**Background**
Jobbing shops and tool rooms cut gears, flutes, splines and flats on manual milling machines. They need a universal dividing head with a 200 mm three-jaw chuck: it grips the work, turns it through exact angles and holds it against the cutter. Owners already have tailstocks, indexing charts and change gears, which must still fit.

**Goals**
- Any whole number of divisions from 2 to 50 by hand crank, 40 crank turns to one spindle turn, as the charts assume.
- Quick indexing into halves, thirds, quarters, sixths, eighths and twelfths, with play under 3 minutes of arc.
- Helical milling and differential indexing through the owner's change gears.
- Spindle tilts from 5° below horizontal to vertical.
- Chuck grips work from 5 to 180 mm; 22 mm bar passes through the spindle.

**Constraints**
- 400 a year; factory cost under €1,800.
- Centre height 134 mm, to match the tailstocks.
- Sole no larger than 240 x 150 mm; 16 mm T-slots, M14 bolts.
- Mass up to 65 kg.
- Cutting force 1,500 N at the chuck; 60 Nm about the locked spindle.
- Morse 4 centres. Chuck mount: plain back, register 165 x 5 mm, three M10 on 180 mm.
- Change gears: 20 mm bore, 6 mm key. Their bracket needs two M10 holes 90 mm apart on the rear. The differential arbor expands in a 26 H7 seat, 45 mm deep, at the spindle's rear.
- Coolant, chips and oil all day; no electric or fluid power.
- The maker has CNC lathes, machining centres, grinders, gear cutting, a press shop, sheet-metal work, welding and assembly. Foundries, forges, heat treaters, platers, moulders and bearing, spring and fastener suppliers are within reach.

## Design

**What the cut asks of the head**

The worst cut is 1,500 N at the jaw tips, about 220 mm ahead of the tilt axis. That is 1,500 x 0.22 = 330 Nm trying to tip the head. The spindle sees 60 Nm. On a wheel of 40 mm pitch radius that is 1,500 N at the teeth.

**Tilting inside a 150 mm sole**

Two trunnion cheeks are the obvious way to tilt. At the full 150 mm, two 20 mm cheeks leave 110 mm for a body that holds a 100 mm bearing seat, or 5 mm of iron a side. I make the body a drum lying in a cradle instead. It can then use the full width, 134 mm, and rests on two cheeks at 95 mm radius, each 21 mm wide. The sole is 212 x 134 mm.

A raised belt round the drum has undercut 20° flanks. Four coned clamps hook behind them, paired by two M10 rods, and pull the drum down into the cradle. At 30 Nm a rod pulls about 15 kN, so each flank carries 15/cos 20° = 16 kN. With oily friction of 0.1 at 0.1 m radius, 4 x 16 kN x 0.1 x 0.1 m = 640 Nm, against 330 Nm. The near clamps are screwed to the base, so a slackened head stays captive.

**Forty turns, and a way out of them**

A single-start worm and a 40-tooth wheel give the ratio in one step. Module 2 on a 31 mm worm makes the lead angle 3.7°, so the cut cannot drive the crank. The wheel is bronze CuAl10, throated so that each tooth bears along a line; the worm is nitrided 31CrMoV9. I estimate 300 MPa on the flanks at 60 Nm, still to be tested.

Quick indexing needs the worm out of mesh. The worm runs in an eccentric bush right through the body, with a journal each side of the wheel. A bush on the crank side alone would leave the worm's centre 37 mm beyond its journal. The throw is 6 mm: a 70° swing drops the worm 6 sin 70° = 5.6 mm and clears the wheel by about 0.7 mm. With 5 mm of throw they would still touch. A stop screw on the bush's lever finds the set backlash again.

**Holes for 2 to 50**

I cover the numbers from 2 to 50 with 18 hole circles. On one plate between 30 and 60 mm radius they would lie 1.8 mm apart, less than a 3 mm hole. So there are three plates of six circles, one fitted and two spare. The tightest circle, 37 holes at 35 mm radius, has a 5.9 mm pitch and leaves 2.9 mm of steel between holes. Two brass sector arms span the count. On the outer circle the crank passes 6 mm above the table: 134 - 56 - 72.

**Quick indexing and locking**

Twenty-four holes serve every quick division asked for. They lie at 72 mm radius in the back of the plate that carries the chuck. A rack and pinion drives a 12 mm plunger into them. With 0.01 mm fits, its 45 mm guide and 31 mm overhang give 0.024 mm of play at the plate. The hole adds 0.01 mm; 0.034 mm over 72 mm is 1.6 minutes.

Worm backlash of 0.05 mm at 40 mm radius is 4 minutes, and an interrupted cut would rattle through it. So a screw draws two brass shoes onto a 44 mm land on the spindle. A thrust ball bearing under its collar keeps the hand's effort for the thread.

**Spindle and chuck**

The spindle is 42CrMo4 with a 25 mm bore. It runs in taper rollers 30210 and 32008, back to back with their cups 93 mm apart, preloaded by one nut. An O-ring in front and a lip seal behind keep grease in and chips out.

A chuck on a screwed nose can loosen when the cut turns against the thread. This one sits on the index plate, which has a 56 mm register and three M8 screws on the spindle flange. At 60 Nm each screw sees 60/0.037/3 = 540 N sideways.

The chuck has a 9 mm pitch scroll whose spiral, at 1.7° or less, holds itself. Three 12-tooth pinions drive its 78 crown teeth. The top jaws reverse for large work.

**Gears that survive tilting**

For helical work the change gears must turn the hole plate at any tilt. The idler therefore stands on the tilt axis, and the hole plate's gear rolls round it at 56 mm centres. The drive then turns a corner to the rear. A bevel pair would have to be milled gap by gap. The cost aim favours two identical 17-tooth helical gears at 45°, hobbed like the rest. The three spur gears share module 2 and 28 teeth, so one hob and one setting cut them.

The idler and the hole plate's gear mesh outside the gear housing, turning slowly, and in helical milling the table's feed could draw a finger between them. A guard screwed to the body swings with the head. It fills the gap on both sides of their mesh to within 1 mm of the teeth, and covers the mesh with 6 mm of aluminium. At 10° down and at vertical it passes the gear housing by about 2 mm.

**Making 400 a year**

- **Base, body and gear housing** are sand-cast; 400 a year pays for patterns but not for metal dies. They need draft, fillets and machining stock. The body is ductile iron, the others cast iron.
- **Spindle, worm and scroll** are turned and ground on their fits; the worm is also nitrided.
- **Gears of the helical drive** are hobbed from C45 steel. The wheel's throated teeth need a second hob, of the worm's own size and form.
- **Jaws, chuck pinions, plunger and index pin** are case-hardened 16MnCr5.
- **Collar, index knob and ball levers** are free-cutting steel from bar.
- **Mesh guard** is milled from aluminium plate.
- **Bought:** bearings, seals, lock nuts, keys, circlips, pins, oilers and screws.

**Order of assembly**

1. Press the rear cup, centre stud and stop pin into the body; add the tapped lock shoe and the eccentric bush.
2. Build the spindle with seat, front bearing and wheel, and enter it from the front. Add rear cone, nut and seal.
3. Screw the worm in from the far side through the wheel's teeth; fit its nut and lever.
4. Fit plunger, lock and levers, then lay the head in the base and clamp it.
5. Add sleeve, idler, mesh guard, plate stop and the built-up gear housing, then hole plate, sector and crank.
6. Screw on the index plate, then the built-up chuck.

**Check against the brief**

- Divisions 2 to 50 at 40:1: met, with the spare plates.
- Quick indexing: 24 positions, met; play 1.6 minutes by calculation if every fit is 0.01 mm. Above 0.018 mm it passes 3 minutes, so the drawings must set tolerances that stay below. Hole position is to be tested.
- Helical and differential work: met, with a 1:1 train and the three given interfaces: 20 mm seat with 6 mm key, two M10 90 mm apart, 26 H7 seat 45 mm deep.
- Tilt: met for head and chuck body, 10° down to 90° up. Reversed and fully open, the top jaws reach 131 mm from the axis. At 5° down one would meet the table (134 - 19 - 131 = -16 mm), and one gripping 180 mm work would still foul it by 2 mm (134 - 19 - 117 = -2 mm). So large work there needs the head at the table's end. This stays open: shorten the top jaws, or ask the buyer if that will do.
- Grip: met; the noses close to about 2 mm, and the reversed steps reach about 200 mm.
- Bar: 25 mm bore, met.
- Centre height 134 mm, sole 212 x 134 mm, 16 mm T-slot keys and 18 mm slots for M14 bolts: met.
- Mass: 58 kg, met.
- Morse 4 (31.267 mm mouth) and chuck mount (165 mm spigot, three M10 on 180 mm): met.
- 1,500 N: tilt clamping holds by calculation; to be tested.
- 60 Nm locked: to be tested. I estimate 65 Nm for 100 N on the lever, a thin margin; if the test falls short, the 78 mm lever must grow.
- Coolant and chips: sealing to be tested.
- No electric or fluid power: met, hand and change gears drive it.
- Cost: not costed; a sum against €1,800 is due before release. The equal gears, one hob for the whole helical drive and bought bearings serve it.

Trade-offs I accept: vertical is set by the scale, with no stop; and at 10° down the front table nut clears the index plate by under 2 mm.

design.py (build123d, millimetres) builds the pieces and their assembly, and ends with product, the parts list, where each made piece names the folder of its shop programs. Its other words: bodies: what moves as one, the first standing still; joins: how the copies of a body hold; joints: a tree, each at 0 in the pose drawn; stops: copies that meet at the end of a range; couples: gears, screws, belts and cables; followers: pushed along until they touch; springs: their two ends; order: each copy with the way it comes from, and how far; show: about six seconds of the product at work; stands: false if it is held, hung or bolted down; mounted: what a wall, door or bench holds; beside: lies by the product; pushed: stays until it is moved on; yearly: how many are made in a year; spec: the ratings, loads, sizes and flows of such a product; tolerances: datums, sizes and fits that matter, by piece. Part 1 of 3:

FILE: design.py
"""Universal dividing head, 40:1, with a 200 mm three-jaw scroll chuck."""
from math import acos, atan2, cos, degrees, hypot, pi, radians, sin, sqrt, tan

from build123d import *


def polar(r, angle, about=(0, 0)):
    return about[0] + r * cos(radians(angle)), about[1] + r * sin(radians(angle))


# Fits; the clearance comes off the shaft
RUN, CLOSE, SLIP, HONED, PRESS, DRIVEN, END_PLAY = 0.04, 0.03, 0.02, 0.01, 0.03, 0.012, 0.2
PITCH = {3: 0.5, 4: 0.7, 5: 0.8, 6: 1, 8: 1.25, 10: 1.5, 12: 1.75, 16: 2}  # ISO metric coarse
TAP_DEPTH, CLEARANCE = {4: 7.5, 5: 9.5, 6: 11, 8: 14, 10: 12.5}, {4: 4.5, 5: 5.5, 6: 6.6, 8: 9, 10: 11}
COUNTERBORE, COUNTERSINK = {6: 11, 8: 15, 10: 17}, {4: 9.4, 5: 11.4}
DRAFT, LEAD_IN = 2, 0.5

# Base
CENTRE, HALF = 134, 67
BASE_FRONT, BASE_REAR, SOLE, CHEEK_FRONT = -81, 131, 24, -37
RECESS_W, RECESS_FLOOR, RECESS_REAR = 68, 14, -26  # the chuck dips in here at -10 degrees
NOTCH_W, NOTCH_FLOOR = 60, 110  # room for the differential arbor
WINDOW_W, WINDOW_H, WINDOW_DEEP = 44, 38, 38  # room for the rear table nut
WELL_Y, WELL_W, WELL_L, WELL_FLOOR = 52, 68, 46, 18  # cast pocket
BOLT_SLOT, BOLT_SLOTS = 18, ((BASE_FRONT, -43), (BASE_REAR, 108))  # for M14; the front nut stands behind the dipped index plate
BANJO_HOLES, BANJO_DEEP = [(-45, 50), (45, 50)], 18  # M10 for the change gears' bracket
TENON_W, TENON_L, TENON_H, TENON_SUNK, TENON_HEAD, TENON_Y = 16, 22, 10, 4, 6.5, (-18, 86)  # for T-slot 16
NAMEPLATE = (64, 23.5, 0.5)

# Swivel body and its clamps
DRUM_R, BELT_R, BELT_HALF, FRONT = 95, 104, 46, 45
TROUGH_R, TROUGH_HALF = BELT_R + 1, BELT_HALF + 0.15
DOVETAIL, DOVETAIL_ROOT, DOVETAIL_EDGE, DOVETAIL_FILLET = 20, 97.6, 103, 2.5
CHAMBER_D, CHAMBER, CHAMBER_AT, THROAT_D = 92, (52, 64, 148), (0, 0, -16), 58  # cored; holds semi-fluid gear grease up to the filler
FILLER_AT, DRAIN_AT, PORT_D, PORT_PITCH, PORT_THREAD_L, PORT_DEEP = (0, 10), (0, -82), 10, 1, 12, 26
NIPPLES_X, NIPPLE_WAY = (-52, 52), 18  # one for each journal of the worm
TILT = (-10, 90)
SCALE = range(TILT[0], TILT[1] + 1)
SCALE_ZERO, SCALE_R, SCALE_TICKS, TICK_DEEP = 164, 92, (6, 9, 12), 0.3
TICK = [polar(r, a, (0, -TICK_DEEP)) for r, a in ((0.4, 120), (0, 0), (0.4, 60))]
CLAMP_R, CLAMP_D, CLAMP_ROD = 114, 34, 135
CLAMP_ANGLES = (267.5, 204)
CLAMPS = [polar(CLAMP_R, a) for a in CLAMP_ANGLES]
NEAR_TAIL, CLAMP_NEAR, FAR_TAIL, CLAMP_FAR, CLAMP_WALL_R, CLAMP_LIP, CLAMP_FILLET = 30, 8, 22, 22, 107.5, 1.6, 3
CLAMP_BORE_DEEP, CLAMP_SCREW_AT = HALF - BELT_HALF + NEAR_TAIL, (-11, 0)
CLAMP_SCREWS = [polar(CLAMP_R - CLAMP_SCREW_AT[0], a) for a in CLAMP_ANGLES]
POINTER_T, POINTER_OUT, POINTER_X, POINTER_SCREWS = 2, 0.3, -58.5, (111, 122.5)
MARK_T, MARK_FOOT, MARK_W, MARK_FLAT, MARK_BEND, MARK_TIP, MARK_AT, MARK_SPOT = 1.5, 18, 6, 13, 13, 23, (0, -39.5, 93.5), 22

# Spindle; lengths run forward from the tilt axis
FRONT_BEARING, REAR_BEARING = (50, 90, 21.75, 20, 17), (40, 68, 19, 19, 14.5)  # ISO 355 30210, 32008
FRONT_SEAT, FRONT_BORE, REAR_BORE = FRONT_BEARING[0] + SLIP, FRONT_BEARING[1] - PRESS, REAR_BEARING[1] - PRESS  # m5, N7, N7
FLANGE_D, FLANGE_BACK, FLANGE_FACE, REAR_CUP, SPINDLE_TAIL = 89, 56, 68, -59, -100
FRONT_CUP, REAR_NUT = FLANGE_BACK - FRONT_BEARING[2], REAR_CUP - REAR_BEARING[2]
SPINDLE_NUT_D, SEAL_D, SEAL_W, SEAL_FLOOR, CAGE_ROOM = 58, 72, 8, -88, (62, 5)
O_RING, O_RING_GROOVE = (86, 2), (86.6, 59.5, 62.5)  # bore, cord; floor, from, to
ARBOR_SEAT, ARBOR_DEEP = 26, 45  # H7, for the expanding arbor of the differential gears
REGISTER_D, REGISTER_END, NOSE_THREAD, NOSE_END, LOCK_LAND = 56, 92, 55, 112, 44
SPINDLE_BORE, MT4_D, MT4_TAPER, MT4_DEEP = 25, 31.267, 0.0519, 107  # Morse 4 socket
SEAT_D, SEAT_BORE, SEAT_BACK, SEAT_NOSE, SEAT_FLANGE_D, SEAT_FLANGE, SEAT_SCREW_R = 100, 82, 29, 66, 126, 8, 56.5
WHEEL_KEY, GEAR_KEY, INPUT_KEY = (14, 9, 28, 5.5, 3.8), (5, 5, 12, 3, 2.3), (6, 6, 14, 3.5, 2.8)  # DIN 6885 b, h, l, t1, t2
WHEEL_CLIP, SECTOR_CLIP = (42.5, 1.75, 4.7), (21, 1.2, 3.2)  # DIN 471 groove, thickness, width

# Direct index plate, plunger and spindle lock
DIAL_BACK, DIAL_FACE, DIAL_TICKS = 76, 91, (3, 4.5, 6)
DIAL_SCREW_R, DIAL_SCREW_SEAT = 37, 82
DIRECT_HOLES, DIRECT_R, DIRECT_D = 24, 72, 6
PLUNGER_AT, PLUNGER_D, PLUNGER_TAIL, PLUNGER_TRAVEL = polar(DIRECT_R, 60), 12, -8, 8
DETENT_Z, DETENT_DEEP = 5, 0.7
VENT_FLAT = PLUNGER_D / 2 - 0.2  # lets air and oil out of the plunger's blind bore
RACK_PINION, RACK_PINION_D, RACK_PINION_W, RACK_PILOT_D = 17, 20, 12, 12  # module 1
RACK_PINION_AT = (-26, PLUNGER_AT[1] + PLUNGER_D / 2 - 1 + RACK_PINION / 2)
RACK_PINION_IN = PLUNGER_AT[0] - HALF - RACK_PINION_W / 2
KEEPER_AT = polar(16, 250, RACK_PINION_AT)
LOCK_AT, LOCK_THREAD, LOCK_TIP, LOCK_THREAD_L = (46, 27.5), 10, -89, 24
SHOE_D, SHOE_FROM, SHOE_TO, SHOE_GAP, SHOE_FLOAT = 20, 6, 26, 0.2, 1
LOCK_BEARING_D, LOCK_BEARING_H, LOCK_BORE = 24, 9, 25  # ISO 104 thrust bearing 51100
LEVER_HUB, LEVER_BALL, LEVER_BORE, LEVER_FLAT = 19, 9, 10, 7
INDEX_LEVER, INDEX_LEVER_OUT, INDEX_LEVER_ANGLE = 49, 11, 68
LOCK_LEVER, LOCK_LEVER_OUT, LOCK_LEVER_ANGLE = 78, 23, 123
RACK_GAPS = [-RACK_PINION_AT[0] - radians((INDEX_LEVER_ANGLE + 90) % (360 / RACK_PINION)) * RACK_PINION / 2 + k * pi for k in range(-4, 3)]

# Gears; places are as seen from the crank, lengths run outward from the body's side
MODULE, BACKLASH, SPUR_TEETH, SPUR_FROM, SPUR_W = 2, 0.15, 28, 7, 16
SPUR_CENTRES, SPUR_TIP = MODULE * SPUR_TEETH, MODULE * (SPUR_TEETH + 2)
WHEEL_TEETH, WHEEL_W, WHEEL_L, WHEEL_BORE, WHEEL_HUB, WORM_D, WORM_L = 40, 20, 32, 45, 66, 31, 32
WORM_LEAD, WORM_BACKLASH, WORM_NECK = pi * MODULE, 0.05, 25
WHEEL_D, WHEEL_SEAT, WHEEL_THROAT = MODULE * (WHEEL_TEETH + 3), WHEEL_BORE + 0.05, WORM_D / 2 - MODULE  # the seat is s6
WORM_DROP = (MODULE * WHEEL_TEETH + WORM_D) / 2
WORM_AT = (sqrt(SPUR_CENTRES**2 - WORM_DROP**2), -WORM_DROP)
WHEEL_FACE = WORM_AT[0] + WHEEL_W / 2
THROW, SWING, ECCENTRIC_D, ECCENTRIC_IN, ECCENTRIC_L = 6, 70, 56, 30, 2 * HALF
ECCENTRIC_AT, ECCENTRIC_FLANGE_D, ECCENTRIC_FLANGE = (WORM_AT[0] - THROW, WORM_AT[1]), 70, 6
WHEEL_WINDOW, WHEEL_WINDOW_FLOOR, GREASE_WAY = 70, 11, 4
QUADRANT_AT, QUADRANT_T, QUADRANT_HUB, QUADRANT_RIM, QUADRANT_LUG = (-ECCENTRIC_AT[0], ECCENTRIC_AT[1]), 10, 60, 10, 18
QUADRANT_SCREWS, QUADRANT_SEAT, QUADRANT_ARM_W, QUADRANT_RELIEF = [polar(20.5, a) for a in (45, -45)], 3, 16, 1
BALL_KNOB_AT = polar(52, 150)
MESH_STOP_R, MESH_STOP_D, MESH_STOP_Z, MESH_TAKE_UP = 42, 8, 5.5, 5  # the stop screw can let the worm 5 degrees further in
MESH_STOP_AT, ECCENTRIC_BOLT_AT = [polar(MESH_STOP_R, a, QUADRANT_AT) for a in (90, SWING)]
MESH_SLOT = (degrees(0.5 / MESH_STOP_R), 90 + MESH_TAKE_UP)
JOURNAL_D, THRUST_D, THRUST_T, SLEEVE_BORE, SLEEVE_FLOOR = 20, 26, 2, 17, 20
FAR_JOURNAL_D, FAR_JOURNAL = 36, (-132, -103)
HELICAL_TEETH, HELIX, HELICAL_W, HELICAL_BORE, HELICAL_Z = 17, 45, 14, 25, 49
HELICAL_D = MODULE * HELICAL_TEETH / cos(radians(HELIX))
CROSS_ANGLE = 190
CROSS_AT = polar(SPUR_CENTRES, CROSS_ANGLE)
CROSS_STUD_D, CROSS_SEAT_D, CROSS_SEAT_END, CROSS_END = 16, 13, 65.5, 85
CROSS_WASHER, INPUT_WASHER = (37, 13, 3), (32, 22.1, 2)  # hard washers take the helical gears' thrust
STUD_D, STUD_IN, IDLER_HUB, IDLER_END, IDLER_OILER = 20, 18, 36, 47, 28
STUD_SEAT = STUD_D + 0.04  # r6, pressed into the body
COLLAR_D, COLLAR_END, STUD_END, SET_ANGLE = 35, 57, 72, 80
BRACKET_HUB, BRACKET_BORE, BRACKET_LIP, BRACKET_L, BRACKET_ARM = 28, 15, 34, 14, 6
COLLAR_FLAT, BRACKET_FLAT = (9, IDLER_END + 1), (6, COLLAR_END + 1)  # for the set screws: from the axis, start
GUARD = [(-15, -20), (-15, -35), (30, -83), (FRONT, -83), (FRONT, -28), (34, -28), (22, -20)]  # passes the gear housing at -10 and 90 degrees
GUARD_SCREWS, GUARD_H, GUARD_ROOM_H = [(38, -34), (38, -77)], 30, SPUR_FROM + SPUR_W + 1

# Hole plate, sector and crank
SLEEVE_D, SPIGOT_D, SLEEVE_END = 42, 22, 106
SLEEVE_OILER = 45
PLATE_D, PLATE_BACK, PLATE_FACE, PLATE_HOLE, PLATE_ANGLE = 128, 85, 92, 3, 246
CIRCLES = {15: 30, 16: 36, 17: 42, 18: 48, 19: 54, 20: 60}  # holes: radius
SPARE_CIRCLES = [dict(zip(holes, range(35, 61, 5))) for holes in ((21, 23, 27, 29, 31, 33), (37, 39, 41, 43, 47, 49))]
SPARES_AT = ((200, 135), (200, 0))
PLATE_SCREW_R = 16.5
SECTOR_D, SECTOR_RING, SECTOR_HUB, SECTOR_T, SECTOR_H, BLADE_L, BLADE_W = 49, 47, 34, 3, 8, 63, 9
BLADE_STEPS = ((SECTOR_D / 2 + 3.5, SECTOR_T), (SECTOR_RING / 2, SECTOR_H - 2.5))  # the upper blade steps down to the plate
LOWER_ARM_ANGLE, UPPER_ARM_ANGLE, SECTOR_SCREW_ANGLE = 152, 176, 155
WAVE_H, SECTOR_CAP_D, SECTOR_CAP_H = 1.4, 38, 3
CRANK_BACK, CRANK_T, CRANK_W, CRANK_EYE, CRANK_ANGLE, CRANK_R = 114, 10, 21, 24, 102, CIRCLES[20]
CRANK_SEAT, CRANK_FLATS, CRANK_SLOT, CRANK_TAIL = 14, 10, (-8, 37), -11
BARREL_D, BARREL_L, BARREL_NOSE_D, BARREL_NOSE_L, KNOB_D, KNOB_L = 19, 36, 13, 23, 22, 20
PIN_BORE, PIN_STEM, PIN_FLOOR, PIN_IN, PIN_LIFT = 9, 5, 30, 4, 11
SPRING_D, SPRING_WIRE, SPRING_L, SPRING_FREE = 8.6, 0.8, 36, 46
CRANK_FACE = CRANK_BACK + CRANK_T
WORM_GROOVE = -HALF + WORM_LEAD * (CRANK_ANGLE - 90) / 360
STOP_CIRCLE, STOP_D, STOP_L, STOP_IN, STOP_TRAVEL = 27.5, 5, 20, 3, 4
STOP_SLOT, STOP_SLOTS = (STOP_D + 2, STOP_D + CLOSE), [a - PLATE_ANGLE for a in (90, 210, 330)]  # radial, as take-up moves the plate
STOP_AT, BRACKET_BACK = polar(STOP_CIRCLE, 90, WORM_AT), COLLAR_END + STOP_TRAVEL
STOP_R, STOP_ANGLE = hypot(*STOP_AT), degrees(atan2(STOP_AT[1], STOP_AT[0]))

# Gear housing and input shaft
CASE_R, CASE_TOP_R, CASE_H, HOOD_R, HOOD_H, HOOD_ANGLE, FOOT_H = 37, 33.5, 69, 42.5, 33, 53, 18
FOOT = [(-123, -5), (-128, -132), (-27, -132), (-27, -105), (-42, -90), (-42, -5)]
FOOT_SCREWS, FOOT_SEAT = [(-110, -18), (-115, -119), (-40, -119)], 13
FOOT_DOWELS, DOWEL_D, DOWEL_IN = [(-116, -102), (-58, -121)], 6, 12
SPUR_ROOM, SPUR_ROOM_H, HELICAL_ROOM, HUB_ROOM = 64, 25, 56, 42
SWING_ROOMS = [(76, (-6, -55), 8), (62, (-7, -61), 24)]  # for the eccentric's flange and the sleeve's gear, tilted down with the worm out
CROSS_SHOULDER, INPUT_FLOOR = HELICAL_Z + HELICAL_W / 2 + END_PLAY, HELICAL_W / 2 + END_PLAY + INPUT_WASHER[2]
CASE_FLOOR, CASE_SEAT = CROSS_SHOULDER + CROSS_WASHER[2], CASE_H - 2
INPUT_CASE_D, INPUT_FRONT, INPUT_CONE, INPUT_BOSS_D, INPUT_BOSS_END = 64, -18.5, (43, 55), 34, 91
INPUT_ROOM, INPUT_D, CHANGE_SEAT, PLUG_T = 54, 22, 20, 3
PLUG_STEP = (50, 1.2)  # the sleeve's gear passes the plug's rim
SPACER_D, SPACER_FLANGE, SPACER_END, NUT_D, NUT_L, NUT_THREAD = 28, (33, 4), 112, 35, 16, 16
OIL_CUP_Z, OIL_CUP_SEAT = 36, 34
OIL_GROOVE, OIL_GROOVE_Z = (5, 5, 70, 1), 44  # leads oil from the gear room along the input shaft

# Chuck: plain back 200, recess 165 x 5, three M10 on 180
CHUCK_D, CHUCK_H, CHUCK_BORE, CHUCK_SCREW_R, CHUCK_RECESS, CHUCK_RECESS_DEEP = 200, 75, 65, 90, 165, 5
SLOT_W, SLOT_DEEP, RIB_GAP, RIB_FROM, RIB_TO = 23, 27, 13, 6, 16
CHUCK_OILER, BADGE_AT, BADGE_D = (-53, 0), polar(80, -55), 13
PINION_Z, PINION_D, PINION_END, KEY_SQUARE = 26, 28, 99, 11
HUB_D, HUB_END, CAVITY_D, CAVITY_FLOOR, COVER_T, COVER_SCREW_R, PINION_SCREW_SEAT = 90, 10, 161, 52.5, 4.5, 39, 4.5
SCROLL_D, SCROLL_PITCH, SCROLL_START, SCROLL_ARCS, SCROLL_RIB, SCROLL_DEEP = 160, 9, 47.5, 20, 3.8, 4.2
CROWN_TEETH, PINION_TEETH, BEVEL_IN, BEVEL_OUT, BEVEL_PRESSURE, PILOT_D, PILOT_FILLET = 78, 12, 60, 78, 30, 13, 1
CROWN_TIP, CROWN_ROOT, PINION_TIP, PINION_ROOT = 10.3, 14.8, 13.7, 9.8  # from the pinion's axis at BEVEL_OUT
SCROLL_RIM, SCROLL_RELIEF, SCROLL_FACE = 100, (118, 12), CAVITY_FLOOR - PINION_Z - 0.1
JAW_OPEN, JAW_L, JAW_W, JAW_LAND, JAW_SEAT, BASE_JAW_L = 24, 78.5, 30, 4, 8, 75
JAW_STEPS, JAW_TOP = ((53, 29), (27, 41)), 53  # riser from the nose, tread above the chuck's face
JAW_SCREWS, JAW_SCREW_SEAT, TONGUE_W, TONGUE_H, CROSS_TENON = (20, 61), 18, 8, 3, 12.7
RELIEF, RELIEF_DEEP = 2.5, 0.3  # for the grinding wheel
TENON_RELIEFS = [(sum(JAW_SCREWS) + side * (CROSS_TENON + RELIEF + 0.2)) / 2 for side in (-1, 1)]
NOSE_GROOVES, BASE_GROOVES, RISER_GROOVES, GROOVE = range(14, 50, 6), range(-18, 6, 6), (0, 4, 8), 1
JAW_TEETH_Z = (CAVITY_FLOOR - CHUCK_H - 4, CAVITY_FLOOR - CHUCK_H + 0.5)

# Frames about the crossing of spindle and tilt axis
HEAD = Pos(0, 0, CENTRE)
SIDE = Location(Plane((-HALF, 0, 0), x_dir=(0, -1, 0), z_dir=(-1, 0, 0)))
FAR = Location(Plane.YZ.offset(HALF))
NOSE = Location(Plane.XZ)
INPUT = Pos(CROSS_AT[0], CROSS_AT[1] - HELICAL_D, HELICAL_Z) * Rot(0, -90, 0)  # within SIDE
PORTS = [FAR * Pos(*FILLER_AT), NOSE * Pos(*DRAIN_AT, FRONT)]
ALONG_X, ALONG_Y, FLIP = Rot(0, 90, 0), Rot(-90, 0, 0), Rot(180, 0, 0)
UP, CUT = (Align.CENTER, Align.CENTER, Align.MIN), Mode.SUBTRACT


# ---------------------------------------------------------------- features
class Turned(BasePartObject):
    """A half section of (diameter, z) corners, revolved about z; a third number chamfers its corner."""

    def __init__(self, *corners, mode=Mode.ADD):
        at, points = [Vector(c[0] / 2, c[1]) for c in corners], []
        for i, corner in enumerate(corners):
            ends = (at[i - 1], at[(i + 1) % len(at)])
            points += [at[i] + (end - at[i]).normalized() * corner[2] for end in ends] if any(corner[2:]) else [at[i]]
        with BuildPart() as solid:
            with BuildSketch(Plane.XZ):
                Polygon(*points, align=None)
            revolve(axis=Axis.Z)
        super().__init__(solid.part, mode=mode)


class Shaft(Turned):
    """Steps of (diameter, z at which it ends) from z = start, with both ends chamfered; the diameters in seats have a lead-in."""

    def __init__(self, start, *steps, bore=0, ends=(0.5, 0.5), seats=(), mode=Mode.ADD):
        starts = [start] + [z for _, z in steps]
        corners = [(d, z) for (d, end), begin in zip(steps, starts) for z in (begin, end)]
        between = [(d, z, LEAD_IN * (round(d) in seats and d == max(e for e, at in corners if at == z))) for d, z in corners[1:-1]]
        super().__init__((bore, start), (*corners[0], ends[0]), *between, (*corners[-1], ends[1]), (bore, starts[-1]), mode=mode)


def bore(d, start, end):
    Shaft(start, (d, end), ends=(0, 0), mode=CUT)


def drilled(d, depth):
    Turned((0, 0), (d, 0), (d, -depth), (0, -depth - 0.18 * d), mode=CUT)


def tapped(d, depth=None):
    depth = depth or TAP_DEPTH[d]
    bore(d, -depth, 0)
    drilled(d - PITCH[d], depth + 3 * PITCH[d])


def prism(sketch, amount, mode=Mode.ADD, **how):
    extrude(sketch.sketch, amount, mode=mode, **how)


def keyseat(d, z, key):
    with BuildSketch(Plane.YZ.offset(d / 2 - key[3])) as seat:
        with Locations((0, z)):
            SlotOverall(key[2], key[0], rotation=90)
    prism(seat, key[1], CUT)


def keyway(d, key):
    Box(d / 2 + key[4], key[0], 100, align=(Align.MIN, Align.CENTER, Align.CENTER), mode=CUT)


def tooth_gap(module, teeth, helix=0, pressure=20, backlash=BACKLASH, root=None):
    """The involute gap that follows the tooth on +x."""
    r = module * teeth / 2 / cos(radians(helix))
    alpha = atan2(tan(radians(pressure)), cos(radians(helix)))
    base, root, top = r * cos(alpha), root or r - 1.25 * module, r + 1.1 * module

    def half(radius):
        a = acos(min(base / radius, 1))
        return degrees(pi / 2 / teeth + backlash / 2 / r - tan(alpha) + alpha + tan(a) - a)

    low = max(base, root)
    with BuildSketch() as gap:
        with BuildLine():
            for side in (1, -1):
                Spline(*[polar(q, side * half(q)) for q in (low + (top - low) * k / 4 for k in range(5))])
                if root < low:
                    Line(polar(root, side * half(low)), polar(low, side * half(low)))
            for q in (root, top):
                ThreePointArc(polar(q, half(q)), (q, 0), polar(q, -half(q)))
        make_face()
    return gap.face().rotate(Axis.Z, 180 / teeth)


def cut_teeth(module, teeth, start, end, helix=0, backlash=BACKLASH):
    """Hobbed teeth; midway between start and end a tooth stands on +x."""
    gap, long = tooth_gap(module, teeth, helix, backlash=backlash), end - start
    twist = degrees(2 * long * sin(radians(helix)) / module / teeth)
    gap = gap.moved(Pos(0, 0, start) * Rot(0, 0, -twist / 2))
    cutter = Solid.extrude_linear_with_rotation(gap, (0, 0, start), (0, 0, long), twist) if helix else Solid.extrude(gap, (0, 0, long))
    with PolarLocations(0, teeth):
        add(cutter, mode=CUT)


def tick_length(degree, lengths):
    return lengths[(degree % 5 == 0) + (degree % 10 == 0)]


def ring_of(r, count, start=0):
    return [polar(r, start + 360 * k / count) for k in range(count)]


def off_dovetail(r, distance):
    """The place (r, z) at a distance from the belt's flank; z runs outward from the belt's side."""
    return r, (r - DOVETAIL_EDGE) * tan(radians(DOVETAIL)) + distance / cos(radians(DOVETAIL))


def dovetail_cut(radius, start, end):
    """A ring that lies on the flank and ends in fillets: outside it, or inside for a negative radius."""
    with BuildPart(mode=Mode.PRIVATE) as cutter:
        with BuildSketch(Plane.XZ):
            SlotArc(Edge.make_line(off_dovetail(start, radius), off_dovetail(end, radius)), 2 * abs(radius))
        revolve(axis=Axis.Z)
    return cutter.part


# ---------------------------------------------------------------- frame
def base_well():
    with BuildPart() as well:
        with BuildSketch(Plane.XY.offset(WELL_FLOOR)):
            with Locations((0, WELL_Y)):
                RectangleRounded(WELL_W, WELL_L, 10)
        extrude(amount=70, taper=-DRAFT)
        fillet(well.edges().group_by(Axis.Z)[0], 5)
    return well.part


def make_base():
    with BuildPart() as base:
        with BuildSketch(Plane.YZ):
            Polygon((BASE_FRONT, 0), (BASE_REAR, 0), (BASE_REAR, CENTRE), (CHEEK_FRONT, CENTRE), (CHEEK_FRONT, SOLE), (BASE_FRONT, SOLE), align=None)
            with Locations((0, CENTRE)):
                Circle(DRUM_R, mode=CUT)
        extrude(amount=HALF, both=True)
        with Locations(HEAD * ALONG_X):
            bore(2 * TROUGH_R, -TROUGH_HALF, TROUGH_HALF)
        add(base_well(), mode=CUT)
        with BuildSketch(Plane.XY.offset(RECESS_FLOOR)):
            with Locations((0, BASE_FRONT)):
                RectangleRounded(RECESS_W, 2 * (RECESS_REAR - BASE_FRONT), 11)
        extrude(amount=SOLE, mode=CUT)
        with Locations((0, BASE_REAR, NOTCH_FLOOR)):
            Box(NOTCH_W, 80, 40, align=UP, mode=CUT)
        with BuildSketch(Plane.XZ.offset(-BASE_REAR)):
            with Locations((0, SOLE + WINDOW_H / 2)):
                RectangleRounded(WINDOW_W, WINDOW_H, 8.5)
        extrude(amount=WINDOW_DEEP, mode=CUT)
        with BuildSketch():
            for mouth, end in BOLT_SLOTS:
                SlotCenterPoint((0, mouth), (0, end), BOLT_SLOT)
        extrude(amount=SOLE, mode=CUT)
        Box(TENON_W, 300, TENON_SUNK, align=UP, mode=CUT)
        with Locations(*[Pos(0, y, TENON_SUNK) * FLIP for y in TENON_Y]):
            tapped(6)
        with Locations(*[HEAD * SIDE * Pos(*at) for at in CLAMPS]):
            bore(CLAMP_D, -CLAMP_BORE_DEEP, 0)
            bore(CLAMP_D, -2 * HALF, CLAMP_BORE_DEEP - 2 * HALF)
            bore(12, -2 * HALF, 0)
        with Locations(*[HEAD * SIDE * Pos(*at) for at in CLAMP_SCREWS]):
            bore(CLEARANCE[6], -2 * HALF, 0)
        with Locations(*[HEAD * SIDE * Pos(*at) for at in FOOT_SCREWS]):
            tapped(8)
        with Locations(*[HEAD * SIDE * Pos(*at) for at in FOOT_DOWELS]):
            drilled(DOWEL_D - DRIVEN, DOWEL_IN + 2)
        with Locations(*[Pos(x, BASE_REAR, z) * ALONG_Y for x, z in BANJO_HOLES]):
            tapped(10, BANJO_DEEP)
        with Locations(*[(POINTER_X, y, CENTRE) for y in POINTER_SCREWS]):
            tapped(4)
    return base.part


def make_table_key():
    with BuildPart() as key:
        Box(TENON_W - SLIP, TENON_L, TENON_H, align=UP)
        with Locations((0, 0, TENON_H)):
            CounterBoreHole(CLEARANCE[6] / 2, COUNTERBORE[6] / 2, TENON_HEAD)
    return key.part


def make_nameplate():
    with BuildPart() as plate:
        with BuildSketch():
            RectangleRounded(*NAMEPLATE[:2], 1)
        extrude(amount=NAMEPLATE[2])
    return plate.part


def body_chamber():
    with BuildPart() as chamber:
        with Locations(CHAMBER_AT):
            Box(*CHAMBER)
        fillet(chamber.edges(), 6)
        with Locations(NOSE):
            Shaft(-BELT_R - 30, (THROAT_D, -28), (CHAMBER_D, FRONT + 30))
    return chamber.part


def body_blank():
    with BuildPart() as blank:
        with Locations(ALONG_X):
            Shaft(-HALF, (2 * DRUM_R - RUN, -BELT_HALF), (2 * BELT_R, BELT_HALF), (2 * DRUM_R - RUN, HALF))
    return blank.part


def make_swivel_body():
    undercut = dovetail_cut(DOVETAIL_FILLET, DOVETAIL_ROOT, BELT_R)
    with BuildPart() as body:
        add(body_blank())
        with Locations(SIDE * Pos(0, 0, BELT_HALF - HALF), FAR * Pos(0, 0, BELT_HALF - HALF)):  # the clamps hook behind the belt's flanks
            add(undercut, mode=CUT)
        split(bisect_by=Plane.XZ.offset(FRONT), keep=Keep.BOTTOM)
        add(body_chamber(), mode=CUT)
        with Locations(NOSE):
            bore(SEAT_D, SEAT_BACK - 1, FRONT)
            bore(REAR_BORE, -BELT_R - 1, REAR_CUP)
            bore(SEAL_D, -BELT_R - 1, SEAL_FLOOR)
            bore(CAGE_ROOM[0], REAR_CUP, REAR_CUP + CAGE_ROOM[1])
        with Locations(*[NOSE * Pos(*at, FRONT) for at in ring_of(SEAT_SCREW_R, 4, 45)]):
            tapped(6)
        with Locations(NOSE * Pos(*PLUNGER_AT)):
            bore(PLUNGER_D, PLUNGER_TAIL, FRONT)
        with Locations(*[NOSE * Pos(x, -WORM_DROP, FRONT) for x in NIPPLES_X]):
            bore(6, -TAP_DEPTH[6], 0)
            drilled(5, NIPPLE_WAY)
        with Locations(*PORTS):
            bore(PORT_D, -PORT_THREAD_L, 0)
            drilled(PORT_D - PORT_PITCH, PORT_DEEP)
        with Locations(SIDE):
            bore(STUD_D, -30, 0)
        with Locations(*[SIDE * Pos(*at) for at in GUARD_SCREWS]):
            tapped(6)
        with Locations(SIDE * Pos(*ECCENTRIC_AT)):
            bore(ECCENTRIC_D, -2 * HALF, 0)
        with Locations(FAR * Pos(*MESH_STOP_AT)):
            drilled(MESH_STOP_D - SLIP, 17)
        with Locations(FAR * Pos(*ECCENTRIC_BOLT_AT)):
            tapped(8, 16)
        with Locations(FAR * Pos(*RACK_PINION_AT)):
            bore(RACK_PINION_D, RACK_PINION_IN - END_PLAY, 0)
            drilled(RACK_PILOT_D, 12 - RACK_PINION_IN)
        with Locations(FAR * Pos(*KEEPER_AT)):
            tapped(6)
        with Locations(FAR * Pos(-DETENT_Z, PLUNGER_AT[1])):
            bore(8, PLUNGER_AT[0] - HALF, 0)
        with Locations(FAR * Pos(*LOCK_AT)):
            bore(SHOE_D, -HALF - SHOE_TO - SHOE_FLOAT, 0)
            bore(LOCK_BORE, SHOE_TO - SHOE_FLOAT - HALF, 0)
        with Locations(MARK_AT):
            bore(MARK_SPOT, 0, 20)
            tapped(6)
        for length in SCALE_TICKS:
            with BuildSketch(*[SIDE * Rot(0, 0, SCALE_ZERO - a) * Location(Plane.YZ.offset(SCALE_R)) for a in SCALE if tick_length(a, SCALE_TICKS) == length]):
                Polygon(*TICK, align=None)
            extrude(amount=-length, mode=CUT)
    return body.part


def tilt_clamp(tail, length, hole):
    """A plug whose cone bears on the belt's dovetail flank and draws the body into the cradle."""
    r, z = off_dovetail(CLAMP_WALL_R - CLAMP_FILLET, -CLAMP_FILLET)
    cone = dovetail_cut(-CLAMP_FILLET, DOVETAIL_ROOT, r)
    with BuildPart() as clamp:
        Shaft(-tail, (CLAMP_D - RUN, length), bore=hole)
        with Locations((CLAMP_R, 0)):
            Turned((0, -tail), (2 * CLAMP_WALL_R, -tail), (2 * CLAMP_WALL_R, z), (2 * r, z), (2 * r, -CLAMP_LIP), (0, -CLAMP_LIP), mode=CUT)
            add(cone, mode=CUT)
    return clamp.part


def make_near_clamp():
    """Screwed fast to the base: it keeps the head captive, and is its datum across the table."""
    with BuildPart() as clamp:
        add(tilt_clamp(NEAR_TAIL, CLAMP_NEAR, 10))
        with Locations(Pos(*CLAMP_SCREW_AT, -NEAR_TAIL) * FLIP):
            tapped(6)
    return clamp.part


def make_far_clamp():
    return tilt_clamp(FAR_TAIL, CLAMP_FAR, 10.5)


POINTER_FOOT = (14, 97, 130)  # width, from y, to y
POINTER_BLADE = [(103, 0), (103, 14), (95, 22), (92, 36), (82, 36), (86, 21), (97, 11), (97, 0)]
POINTER_TICK = [polar(r, 180 - SCALE_ZERO) for r in (89, 95)]


def make_tilt_pointer():
    width, front, rear = POINTER_FOOT
    with BuildPart() as pointer:
        with BuildSketch(Plane.YZ):
            Polygon(*POINTER_BLADE, align=None)
        extrude(amount=-2 * POINTER_T)
        fillet(pointer.edges().filter_by(Axis.Y).group_by(Axis.Z)[0].sort_by(Axis.X)[0], 2 * POINTER_T - 0.01)
        with BuildSketch(Plane.XZ):
            with Locations((-POINTER_T, POINTER_T)):
                RectangleRounded(50, 50, POINTER_T, align=Align.MIN)
        extrude(amount=-rear, mode=CUT)
        with Locations((0, front)):
            Box(width, rear - front, POINTER_T, align=Align.MIN)
        with Locations(*[(POINTER_X + HALF + POINTER_OUT - POINTER_T, y) for y in POINTER_SCREWS]):
            Hole(CLEARANCE[4] / 2)
        with BuildSketch(Plane.YZ.offset(-2 * POINTER_T)):
            SlotArc(Edge.make_line(*POINTER_TICK), 0.2)
        extrude(amount=TICK_DEEP, mode=CUT)
    return pointer.part


MARK_R, MARK_SHOULDER = 2, 8
MARK_POINT = [(0, -MARK_W / 2), (9, -MARK_W / 2), (MARK_TIP, -0.5), (MARK_TIP, 0.5), (9, MARK_W / 2), (0, MARK_W / 2)]


def make_spindle_pointer():
    """The finger rises to the graduated rim."""
    bend = (MARK_FLAT, 0, MARK_T + MARK_R)
    with BuildPart() as pointer:
        with BuildSketch():
            Rectangle(MARK_FLAT, MARK_W, align=(Align.MIN, Align.CENTER))
            Rectangle(MARK_SHOULDER, MARK_FOOT, align=(Align.MIN, Align.CENTER))
            Circle(MARK_FOOT / 2)
            Circle(CLEARANCE[6] / 2, mode=CUT)
        extrude(amount=MARK_T)
        revolve(pointer.faces().sort_by(Axis.X)[-1], Axis(bend, (0, -1, 0)), MARK_BEND)
        with BuildSketch(Pos(bend) * Rot(0, -MARK_BEND, 0) * Pos(0, 0, -bend[2])):
            Polygon(*MARK_POINT, align=None)
        extrude(amount=MARK_T)
    return pointer.part


# ---------------------------------------------------------------- spindle
def make_spindle():
    clip, (floor, back, front) = WHEEL_FACE - WHEEL_L, O_RING_GROOVE
    with BuildPart() as spindle:
        Shaft(SPINDLE_TAIL, (REAR_BEARING[0], REAR_NUT), (37.5, REAR_NUT + 3), (REAR_BEARING[0], REAR_CUP + 2), (LOCK_LAND, clip - 8),
              (WHEEL_BORE, clip - WHEEL_CLIP[1] - 0.1), (WHEEL_CLIP[0], clip), (WHEEL_SEAT, WHEEL_FACE), (FRONT_SEAT, FLANGE_BACK),
              (FLANGE_D, back), (floor, front), (FLANGE_D, FLANGE_FACE), (REGISTER_D - SLIP, REGISTER_END), (52, REGISTER_END + 4), (NOSE_THREAD, NOSE_END),
              bore=SPINDLE_BORE, ends=(1, 1.5), seats=[FRONT_BEARING[0]])
        chamfer([spindle.edges().sort_by_distance((0, FLANGE_D / 2, z))[0] for z in (FLANGE_BACK, FLANGE_FACE)], LEAD_IN)
        bore(ARBOR_SEAT, SPINDLE_TAIL, SPINDLE_TAIL + ARBOR_DEEP)
        with Locations((0, 0, NOSE_END - MT4_DEEP)):
            Cone((MT4_D - MT4_TAPER * MT4_DEEP) / 2, MT4_D / 2, MT4_DEEP, align=UP, mode=CUT)
        keyseat(WHEEL_BORE, WHEEL_FACE - WHEEL_L / 2, WHEEL_KEY)
        with PolarLocations(DIAL_SCREW_R, 3):
            bore(8, FLANGE_BACK, FLANGE_FACE)
    return spindle.part


def make_bearing_seat():
    with BuildPart() as seat:
        Shaft(SEAT_BACK, (SEAT_D - SLIP, FRONT), (SEAT_FLANGE_D, FRONT + SEAT_FLANGE), (SEAT_D, SEAT_NOSE), bore=SEAT_BORE)
        Turned((0, FRONT_CUP), (FRONT_BORE, FRONT_CUP), (FRONT_BORE, SEAT_NOSE - 2), (FRONT_BORE + 1.4, SEAT_NOSE), (0, SEAT_NOSE), mode=CUT)
        with PolarLocations(SEAT_SCREW_R, 4, 45):
            Hole(CLEARANCE[6] / 2)
    return seat.part


def wheel_blank():
    with BuildPart() as blank:
        Shaft(WHEEL_W / 2 - WHEEL_L, (WHEEL_HUB, -WHEEL_W / 2), (WHEEL_D, WHEEL_W / 2), bore=WHEEL_BORE, ends=(0.5, 0))
        chamfer(blank.edges().group_by(Axis.Z)[-1].sort_by(SortBy.LENGTH)[0], 1)
        Torus(WORM_DROP, WHEEL_THROAT, mode=CUT)
    return blank.part


def wheel_flank(inward, z, side):
    """The point of the wheel that the worm's flank touches, at height z and so far inward of the worm's axis."""
    r, slope, per_radian = hypot(inward, z), tan(radians(20)), WORM_LEAD / 2 / pi
    along = side * (WORM_LEAD / 4 + WORM_BACKLASH / 2 - (r - WORM_D / 2) * slope) + per_radian * atan2(z, inward)
    contact = (inward - WORM_D / 2) / (side * slope * inward / r + per_radian * z / r**2)
    return Vector(WORM_DROP - inward, contact, z).rotate(Axis.Z, degrees((along - contact) / (WORM_DROP - WORM_D / 2)))


def wheel_gap(z):
    """The section at height z of the tooth gap on +x, with a round root."""
    tip, root = [sqrt((WORM_D / 2 + k * MODULE) ** 2 - z**2) for k in (1, 1.25)]
    rim = WORM_DROP - WHEEL_D / 2 + 0.4
    left, right = [[wheel_flank(tip + (rim - tip) * k / 4, z, side) for k in range(5)] for side in (1, -1)]
    with BuildLine(mode=Mode.PRIVATE) as gap:
        ThreePointArc(right[0], Vector(WORM_DROP - root, (left[0].Y + right[0].Y) / 2, z), left[0])
        Spline(*left)
        Line(left[-1], right[-1])
        Spline(*right[::-1])
    return gap.wire()


def make_worm_wheel():
    """Throated: the flanks are the worm's envelope, so that each tooth bears along a line."""
    gap = Solid.make_loft([wheel_gap((WHEEL_W / 2 + 0.5) * k / 3) for k in range(-3, 4)])
    with BuildPart() as wheel:
        add(wheel_blank())
        with PolarLocations(0, WHEEL_TEETH, 180 / WHEEL_TEETH):
            add(gap, mode=CUT)
        keyway(WHEEL_BORE, WHEEL_KEY)
    return wheel.part


def make_direct_plate():
    top = DIAL_FACE + CHUCK_RECESS_DEEP - 0.5
    with BuildPart() as plate:
        Shaft(FLANGE_FACE, (FLANGE_D, DIAL_BACK), (CHUCK_D, DIAL_FACE), (CHUCK_RECESS - SLIP, top), bore=REGISTER_D)
        Shaft(FLANGE_FACE, (REGISTER_D + 2, FLANGE_FACE + 2), ends=(0, 1), mode=CUT)  # lead-in
        with PolarLocations(DIAL_SCREW_R, 3):
            Hole(CLEARANCE[8] / 2)
            bore(COUNTERBORE[8], DIAL_SCREW_SEAT, top)
        with PolarLocations(CHUCK_SCREW_R, 3, 90):  # tapped, as the chuck is screwed on from the front
            Hole(5)
        with Locations(*[Pos(*at, DIAL_BACK) * FLIP for at in ring_of(DIRECT_R, DIRECT_HOLES)]):
            drilled(DIRECT_D, 10)
        for length in DIAL_TICKS:
            with BuildSketch(*[Rot(0, 0, a) * Pos(0, CHUCK_D / 2, DIAL_BACK) for a in range(360) if tick_length(a, DIAL_TICKS) == length]):
                Polygon(*TICK, align=None)
            extrude(amount=length, mode=CUT)
    return plate.part


def plunger_blank():
    shoulder = DIAL_BACK - PLUNGER_TRAVEL
    with BuildPart() as blank:
        Shaft(PLUNGER_TAIL, (PLUNGER_D - HONED, shoulder), (DIRECT_D - HONED, DIAL_BACK - 1), ends=(0.5, 1))
        with Locations((0, 0, DETENT_Z), (0, 0, DETENT_Z - PLUNGER_TRAVEL)):
            Torus(PLUNGER_D / 2 - DETENT_DEEP + 2.5, 2.5, mode=CUT)
    return blank.part


def rack_gap(module, pitch_line, at, backlash=BACKLASH):
    """Corners (height, length) of a 20 degree gap."""
    flank = [(pitch_line + h * module, pi * module / 4 + backlash / 2 + h * module * tan(radians(20))) for h in (-1.25, 1.2)]
    return [(r, at - w) for r, w in flank] + [(r, at + w) for r, w in flank[::-1]]


def make_plunger():
    with BuildPart() as plunger:
        add(plunger_blank())
        with BuildSketch(Plane.YZ):
            for z in RACK_GAPS:
                Polygon(*rack_gap(1, PLUNGER_D / 2 - 1, z), align=None)
        extrude(amount=PLUNGER_D, both=True, mode=CUT)
        with Locations((0, VENT_FLAT, PLUNGER_TAIL)):
            Box(PLUNGER_D, 1, RACK_GAPS[-1] - PLUNGER_TAIL, align=(Align.CENTER, Align.MIN, Align.MIN), mode=CUT)
    return plunger.part


def make_plunger_pinion():
    teeth_end = RACK_PINION_IN + RACK_PINION_W
    with BuildPart() as pinion:
        Shaft(RACK_PINION_IN - 10, (RACK_PILOT_D - RUN, RACK_PINION_IN), (RACK_PINION + 2, teeth_end), (14, teeth_end + 11),
              (RACK_PINION_D - RUN, -END_PLAY), (LEVER_BORE - SLIP, INDEX_LEVER_OUT + LEVER_FLAT))
        cut_teeth(1, RACK_PINION, RACK_PINION_IN, teeth_end)
        with Locations(Pos(0, 0, INDEX_LEVER_OUT) * ALONG_Y):
            Hole(1.5)
    return pinion.part


def make_lock_screw():
    with BuildPart() as screw:
        Shaft(LOCK_TIP, (LOCK_THREAD, SHOE_TO + LOCK_BEARING_H - HALF), (LOCK_BORE - RUN, -1), (SHOE_D, LOCK_LEVER_OUT - LEVER_FLAT),
              (LEVER_BORE - SLIP, LOCK_LEVER_OUT + LEVER_FLAT), ends=(1, 0.5), seats=[SHOE_D, LOCK_BORE])
        with Locations(Pos(0, 0, LOCK_LEVER_OUT) * ALONG_Y):
            Hole(1.5)
    return screw.part


def lock_shoe(hole, gap):
    """Half of a split cotter: the screw draws both halves together, and their saddles pinch the spindle."""
    with BuildPart() as shoe:
        Shaft(SHOE_FROM, (SHOE_D - 0.1, SHOE_TO), bore=hole)
        with Locations(Pos(0, -LOCK_AT[1], gap) * ALONG_X):
            Hole(LOCK_LAND / 2)
    return shoe.part


def make_lock_shoe():
    return lock_shoe(10.5, SHOE_GAP)


def make_tapped_shoe():
    return lock_shoe(LOCK_THREAD, 0)


def lever_blank(length):
    with BuildPart() as blank:
        with BuildSketch(Plane.XZ) as section:
            with BuildLine():
                FilletPolyline((4, 0), (5, 0.4 * length), (2.8, length), radius=60)
                Polyline((2.8, length), (0, length), (0, 0), (4, 0))
            make_face()
            Circle(LEVER_HUB / 2)
            with Locations((0, length)):
                Circle(LEVER_BALL / 2)
            split(bisect_by=Plane.YZ)
            fillet([section.vertices().sort_by_distance(neck)[0] for neck in ((4, LEVER_HUB / 2), (3, length - 3))], 2)
        revolve(axis=Axis.Z)
        split(bisect_by=Plane.XY.offset(-LEVER_FLAT - 1))
    return blank.part


def ball_lever(length):
    with BuildPart() as lever:
        add(lever_blank(length))
        split(bisect_by=Plane.YZ.offset(LEVER_FLAT), keep=Keep.BOTTOM)
        with Locations(ALONG_X):
            Hole(LEVER_BORE / 2)
        with Locations(ALONG_Y):
            Hole(1.5)
    return lever.part


def make_index_lever():
    return ball_lever(INDEX_LEVER)


def make_lock_lever():
    return ball_lever(LOCK_LEVER)


# ---------------------------------------------------------------- worm and crank
WORM_COLLAR, WORM_NUT = -ECCENTRIC_IN - THRUST_T, ECCENTRIC_FLANGE + THRUST_T + RUN


def worm_blank():
    with BuildPart() as blank:
        Shaft(FAR_JOURNAL[0], (FAR_JOURNAL_D - CLOSE, FAR_JOURNAL[1]), (WORM_NECK, -HALF - WORM_L / 2), (WORM_D + 2 * MODULE, -HALF + WORM_L / 2),
              (WORM_NECK, WORM_COLLAR), (JOURNAL_D - CLOSE, ECCENTRIC_FLANGE + 1), (JOURNAL_D, SLEEVE_FLOOR - 0.1), (SLEEVE_BORE - RUN, SLEEVE_END + 0.1),
              (CRANK_SEAT - RUN, CRANK_FACE - 0.5), seats=[SLEEVE_BORE])
    return blank.part


def make_worm_shaft():
    start = WORM_GROOVE - 4 * WORM_LEAD
    with BuildPart() as groove:
        with BuildLine():
            Helix(WORM_LEAD, WORM_LEAD, WORM_D / 2, center=(0, 0, start))
        with BuildSketch(Plane.XZ):
            Polygon(*rack_gap(MODULE, WORM_D / 2, start, WORM_BACKLASH), align=None)
        sweep(is_frenet=True)
    with BuildPart() as shaft:
        add(worm_blank())
        for turn in range(1, 7):
            add(groove.part.moved(Pos(0, 0, turn * WORM_LEAD)), mode=CUT)
        with Locations(*[(0, side * (CRANK_FLATS / 2 + 2.5 - SLIP), CRANK_BACK - 1) for side in (1, -1)]):
            Box(CRANK_SEAT, 5, CRANK_T + 1, align=UP, mode=CUT)
        with Locations((0, 0, CRANK_FACE - 0.5)):
            tapped(6)
    return shaft.part


def eccentric_blank():
    grooves = [step for x in NIPPLES_X for step in ((ECCENTRIC_D - CLOSE, x - HALF - GREASE_WAY / 2), (ECCENTRIC_D - 2, x - HALF + GREASE_WAY / 2))]
    with BuildPart() as blank:
        Shaft(-ECCENTRIC_L, *grooves, (ECCENTRIC_D - CLOSE, END_PLAY), (ECCENTRIC_FLANGE_D, ECCENTRIC_FLANGE))
    return blank.part


def make_eccentric():
    """Runs right through the body, and carries the worm on both sides of the wheel."""
    with BuildPart() as bush:
        add(eccentric_blank())
        with Locations((THROW, 0)):
            Hole(JOURNAL_D / 2)
            bore(FAR_JOURNAL_D, -ECCENTRIC_L, -ECCENTRIC_IN)
        with Locations(*[Rot(0, 0, a) * Pos(0, WHEEL_WINDOW_FLOOR, -HALF) for a in (0, SWING)]):
            Box(ECCENTRIC_D, ECCENTRIC_D, WHEEL_WINDOW, align=(Align.CENTER, Align.MIN, Align.CENTER), mode=CUT)
        with Locations(*[Pos(0, 0, x - HALF) * ALONG_X for x in NIPPLES_X]):
            bore(GREASE_WAY - 1, THROW, ECCENTRIC_D)
        with Locations(*[Pos(-x, y, -ECCENTRIC_L) * FLIP for x, y in QUADRANT_SCREWS]):
            tapped(6)
    return bush.part


def make_worm_lever():
    """A quadrant whose arm swings the worm out; its stop screw finds the set mesh again, and a bolt in its slot clamps it"""
    outer = MESH_STOP_R + QUADRANT_RIM
    with BuildPart() as quadrant:
        with BuildSketch() as outline:
            with Locations((-QUADRANT_LUG, -QUADRANT_RIM)):
                Rectangle(2 * outer, 2 * outer, align=Align.MIN)
            Circle(outer, mode=Mode.INTERSECT)
            SlotArc(Edge.make_line((0, 0), BALL_KNOB_AT), QUADRANT_ARM_W)
            fillet(outline.vertices().sort_by_distance((-QUADRANT_LUG, QUADRANT_LUG))[0], 6.5)
            Circle(QUADRANT_HUB / 2)
            fillet(outline.vertices().filter_by(lambda v: 1 < abs(v.Y) < QUADRANT_RIM + 1), 6.5)
            with BuildLine(mode=Mode.PRIVATE):
                arc = CenterArc((0, 0), MESH_STOP_R, MESH_SLOT[0], MESH_SLOT[1] - MESH_SLOT[0])
            SlotArc(arc, CLEARANCE[8], mode=CUT)
        extrude(amount=QUADRANT_T, dir=(0, 0, 1))
        with Locations((-QUADRANT_HUB / 2 - 2, 0)):  # the arm passes over the cheek
            Box(outer, 2 * outer, QUADRANT_RELIEF, align=(Align.MAX, Align.CENTER, Align.MIN), mode=CUT)
        with Locations(*QUADRANT_SCREWS):
            Hole(CLEARANCE[6] / 2)
            bore(COUNTERBORE[6], QUADRANT_SEAT, QUADRANT_T)
        with Locations(BALL_KNOB_AT):
            Hole(3)
        with Locations(Pos(0, MESH_STOP_R, MESH_STOP_Z) * ALONG_X):
            bore(5, -QUADRANT_LUG, 0)
    return quadrant.part


def ring(outer, inner, length, edge=0):
    with BuildPart() as part:
        Shaft(0, (outer, length), bore=inner, ends=(edge, edge))
    return part.part


def make_thrust_washer():
    return ring(THRUST_D, JOURNAL_D + 0.25, THRUST_T)


def make_plate_sleeve():
    with BuildPart() as sleeve:
        Shaft(SPUR_FROM, (SPUR_TIP, SPUR_FROM + SPUR_W), (SLEEVE_D, PLATE_BACK), (SPIGOT_D - RUN, SLEEVE_END - 3.1),
              (SECTOR_CLIP[0], SLEEVE_END - 1.8), (SPIGOT_D - RUN, SLEEVE_END), bore=SLEEVE_BORE, ends=(0.5, 0.3))
        fillet(sleeve.edges().filter_by(GeomType.CIRCLE).filter_by(lambda e: abs(2 * e.radius - SLEEVE_D) < 0.1).sort_by(Axis.Z)[0], 2)
        bore(35, SPUR_FROM, SLEEVE_FLOOR)
        cut_teeth(MODULE, SPUR_TEETH, SPUR_FROM, SPUR_FROM + SPUR_W)
        with Locations(*[(*at, PLATE_BACK) for at in ring_of(PLATE_SCREW_R, 3)]):
            tapped(4)
        with Locations(Pos(0, 0, SLEEVE_OILER) * ALONG_X):
            bore(6, 0, SLEEVE_D)
    return sleeve.part


def hole_plate(circles):
    thick = PLATE_FACE - PLATE_BACK
    with BuildPart() as plate:
        Shaft(0, (PLATE_D, thick), bore=SPIGOT_D)
        for holes, r in circles.items():
            with PolarLocations(r, holes):
                Hole(PLATE_HOLE / 2)
        with Locations(*[(*at, thick) for at in ring_of(PLATE_SCREW_R, 3)]):
            CounterSinkHole(CLEARANCE[4] / 2, COUNTERSINK[4] / 2, counter_sink_angle=90)
        with BuildSketch(*[Rot(0, 0, a) * Pos(STOP_CIRCLE, 0) for a in STOP_SLOTS]):
            SlotOverall(*STOP_SLOT)
        extrude(amount=STOP_IN, mode=CUT)
    return plate.part


def make_hole_plate():
    return hole_plate(CIRCLES)


def make_hole_plate_b():
    return hole_plate(SPARE_CIRCLES[0])


def make_hole_plate_c():
    return hole_plate(SPARE_CIRCLES[1])


def sector_outline(d, side):
    """A ring with a blade whose reading edge is radial."""
    with BuildSketch() as outline:
        Polygon(*[(0, 0), (BLADE_L, 0), (BLADE_L, side * (BLADE_W - 4)), (0, side * (BLADE_W + 3))][::side], align=None)
        Circle(d / 2)
        fillet(outline.vertices().filter_by_position(Axis.X, 10, d), 2.6)
        fillet(outline.vertices().group_by(Axis.X)[-1], 1.5)
    return outline.sketch


def make_lower_arm():
    with BuildPart() as arm:
        extrude(sector_outline(SECTOR_D, -1), SECTOR_T)
        Cylinder((SECTOR_HUB - RUN) / 2, SECTOR_H, align=UP)
        Hole(SPIGOT_D / 2)
    return arm.part

def make_upper_arm():
    with BuildPart() as arm:
        with BuildSketch(Plane.XY.offset(END_PLAY)):
            add(sector_outline(SECTOR_RING, 1))
        extrude(amount=SECTOR_H - END_PLAY)
        bore(SECTOR_D + 1, 0, SECTOR_T)
        for x, z in BLADE_STEPS:
            with Locations((x, 0, z)):
                Box(BLADE_L, SECTOR_D, SECTOR_H, align=(Align.MIN, Align.CENTER, Align.MIN), mode=CUT)
        Hole(SECTOR_HUB / 2)
        with Locations(Pos(0, 0, (SECTOR_T + SECTOR_H) / 2) * Rot(0, 0, SECTOR_SCREW_ANGLE) * ALONG_X):
            bore(3, 0, SECTOR_D / 2)
    return arm.part


def make_sector_cap():
    with BuildPart() as cap:
        Shaft(0.4, (SECTOR_CAP_D, SECTOR_CAP_H), bore=SPIGOT_D + 0.25, ends=(0, 1))
        bore(29, 0, WAVE_H)
    return cap.part


def make_crank_spacer():
    return ring(23, CRANK_SEAT, CRANK_BACK - SLEEVE_END - 0.1, 0.3)


def make_crank_washer():
    with BuildPart() as washer:
        Shaft(0, (21, 3), bore=CLEARANCE[6], ends=(0, 1))
    return washer.part


def make_crank():
    with BuildPart() as crank:
        with BuildSketch() as outline:
            SlotArc(Edge.make_line((CRANK_TAIL, 0), (CRANK_R, 0)), CRANK_W)
            with Locations((CRANK_R, 0)):
                Circle(CRANK_EYE / 2)
            fillet(outline.vertices().filter_by_position(Axis.X, CRANK_R - 10, CRANK_R - 1), 12)
            SlotArc(Edge.make_line(*[(x, 0) for x in CRANK_SLOT]), CRANK_FLATS, mode=CUT)
        extrude(amount=CRANK_T, dir=(0, 0, 1))
        with Locations((CRANK_R, 0)):
            Hole(BARREL_NOSE_D / 2)
        with Locations(Pos(CRANK_R, 0, CRANK_T / 2) * ALONG_Y):
            bore(4, -CRANK_EYE, 0)
    return crank.part


def make_barrel():
    with BuildPart() as barrel:
        Turned((PIN_BORE, -BARREL_NOSE_L), (BARREL_NOSE_D - SLIP, -BARREL_NOSE_L, 0.5), (BARREL_NOSE_D - SLIP, 0), (BARREL_D, 0, 1.5),
               (BARREL_D, BARREL_L, 0.5), (PIN_STEM + 0.2, BARREL_L), (PIN_STEM + 0.2, PIN_FLOOR), (PIN_BORE, PIN_FLOOR))
    return barrel.part


def make_index_pin():
    plate, seat, end = PLATE_FACE - CRANK_FACE, PIN_FLOOR - SPRING_L, BARREL_L + KNOB_L
    tip, piston, stem = PLATE_HOLE - RUN, PIN_BORE - RUN, PIN_STEM - SLIP
    with BuildPart() as pin:
        Turned((0, plate - PIN_IN), (tip, plate - PIN_IN, 0.5), (tip, plate + 3.5), (piston, plate + 9), (piston, seat), (6.5, seat),
               (6.5, PIN_FLOOR - PIN_LIFT), (stem, PIN_FLOOR - PIN_LIFT), (stem, end, 0.5), (0, end))
        with Locations(Pos(0, 0, end - KNOB_L / 2) * ALONG_X):
            Hole(1)
    return pin.part


def make_pin_spring():
    return ring(SPRING_D, SPRING_D - 2 * SPRING_WIRE, SPRING_L)


def make_knob():
    with BuildPart() as knob:
        Shaft(0, (KNOB_D, KNOB_L), bore=PIN_STEM, ends=(1, 0))  # knurled, drawn plain
        fillet(knob.edges().group_by(Axis.Z)[-1].sort_by(SortBy.LENGTH)[-1], 4)
        with Locations(Pos(0, 0, KNOB_L / 2) * ALONG_X):
            Hole(1)
    return knob.part
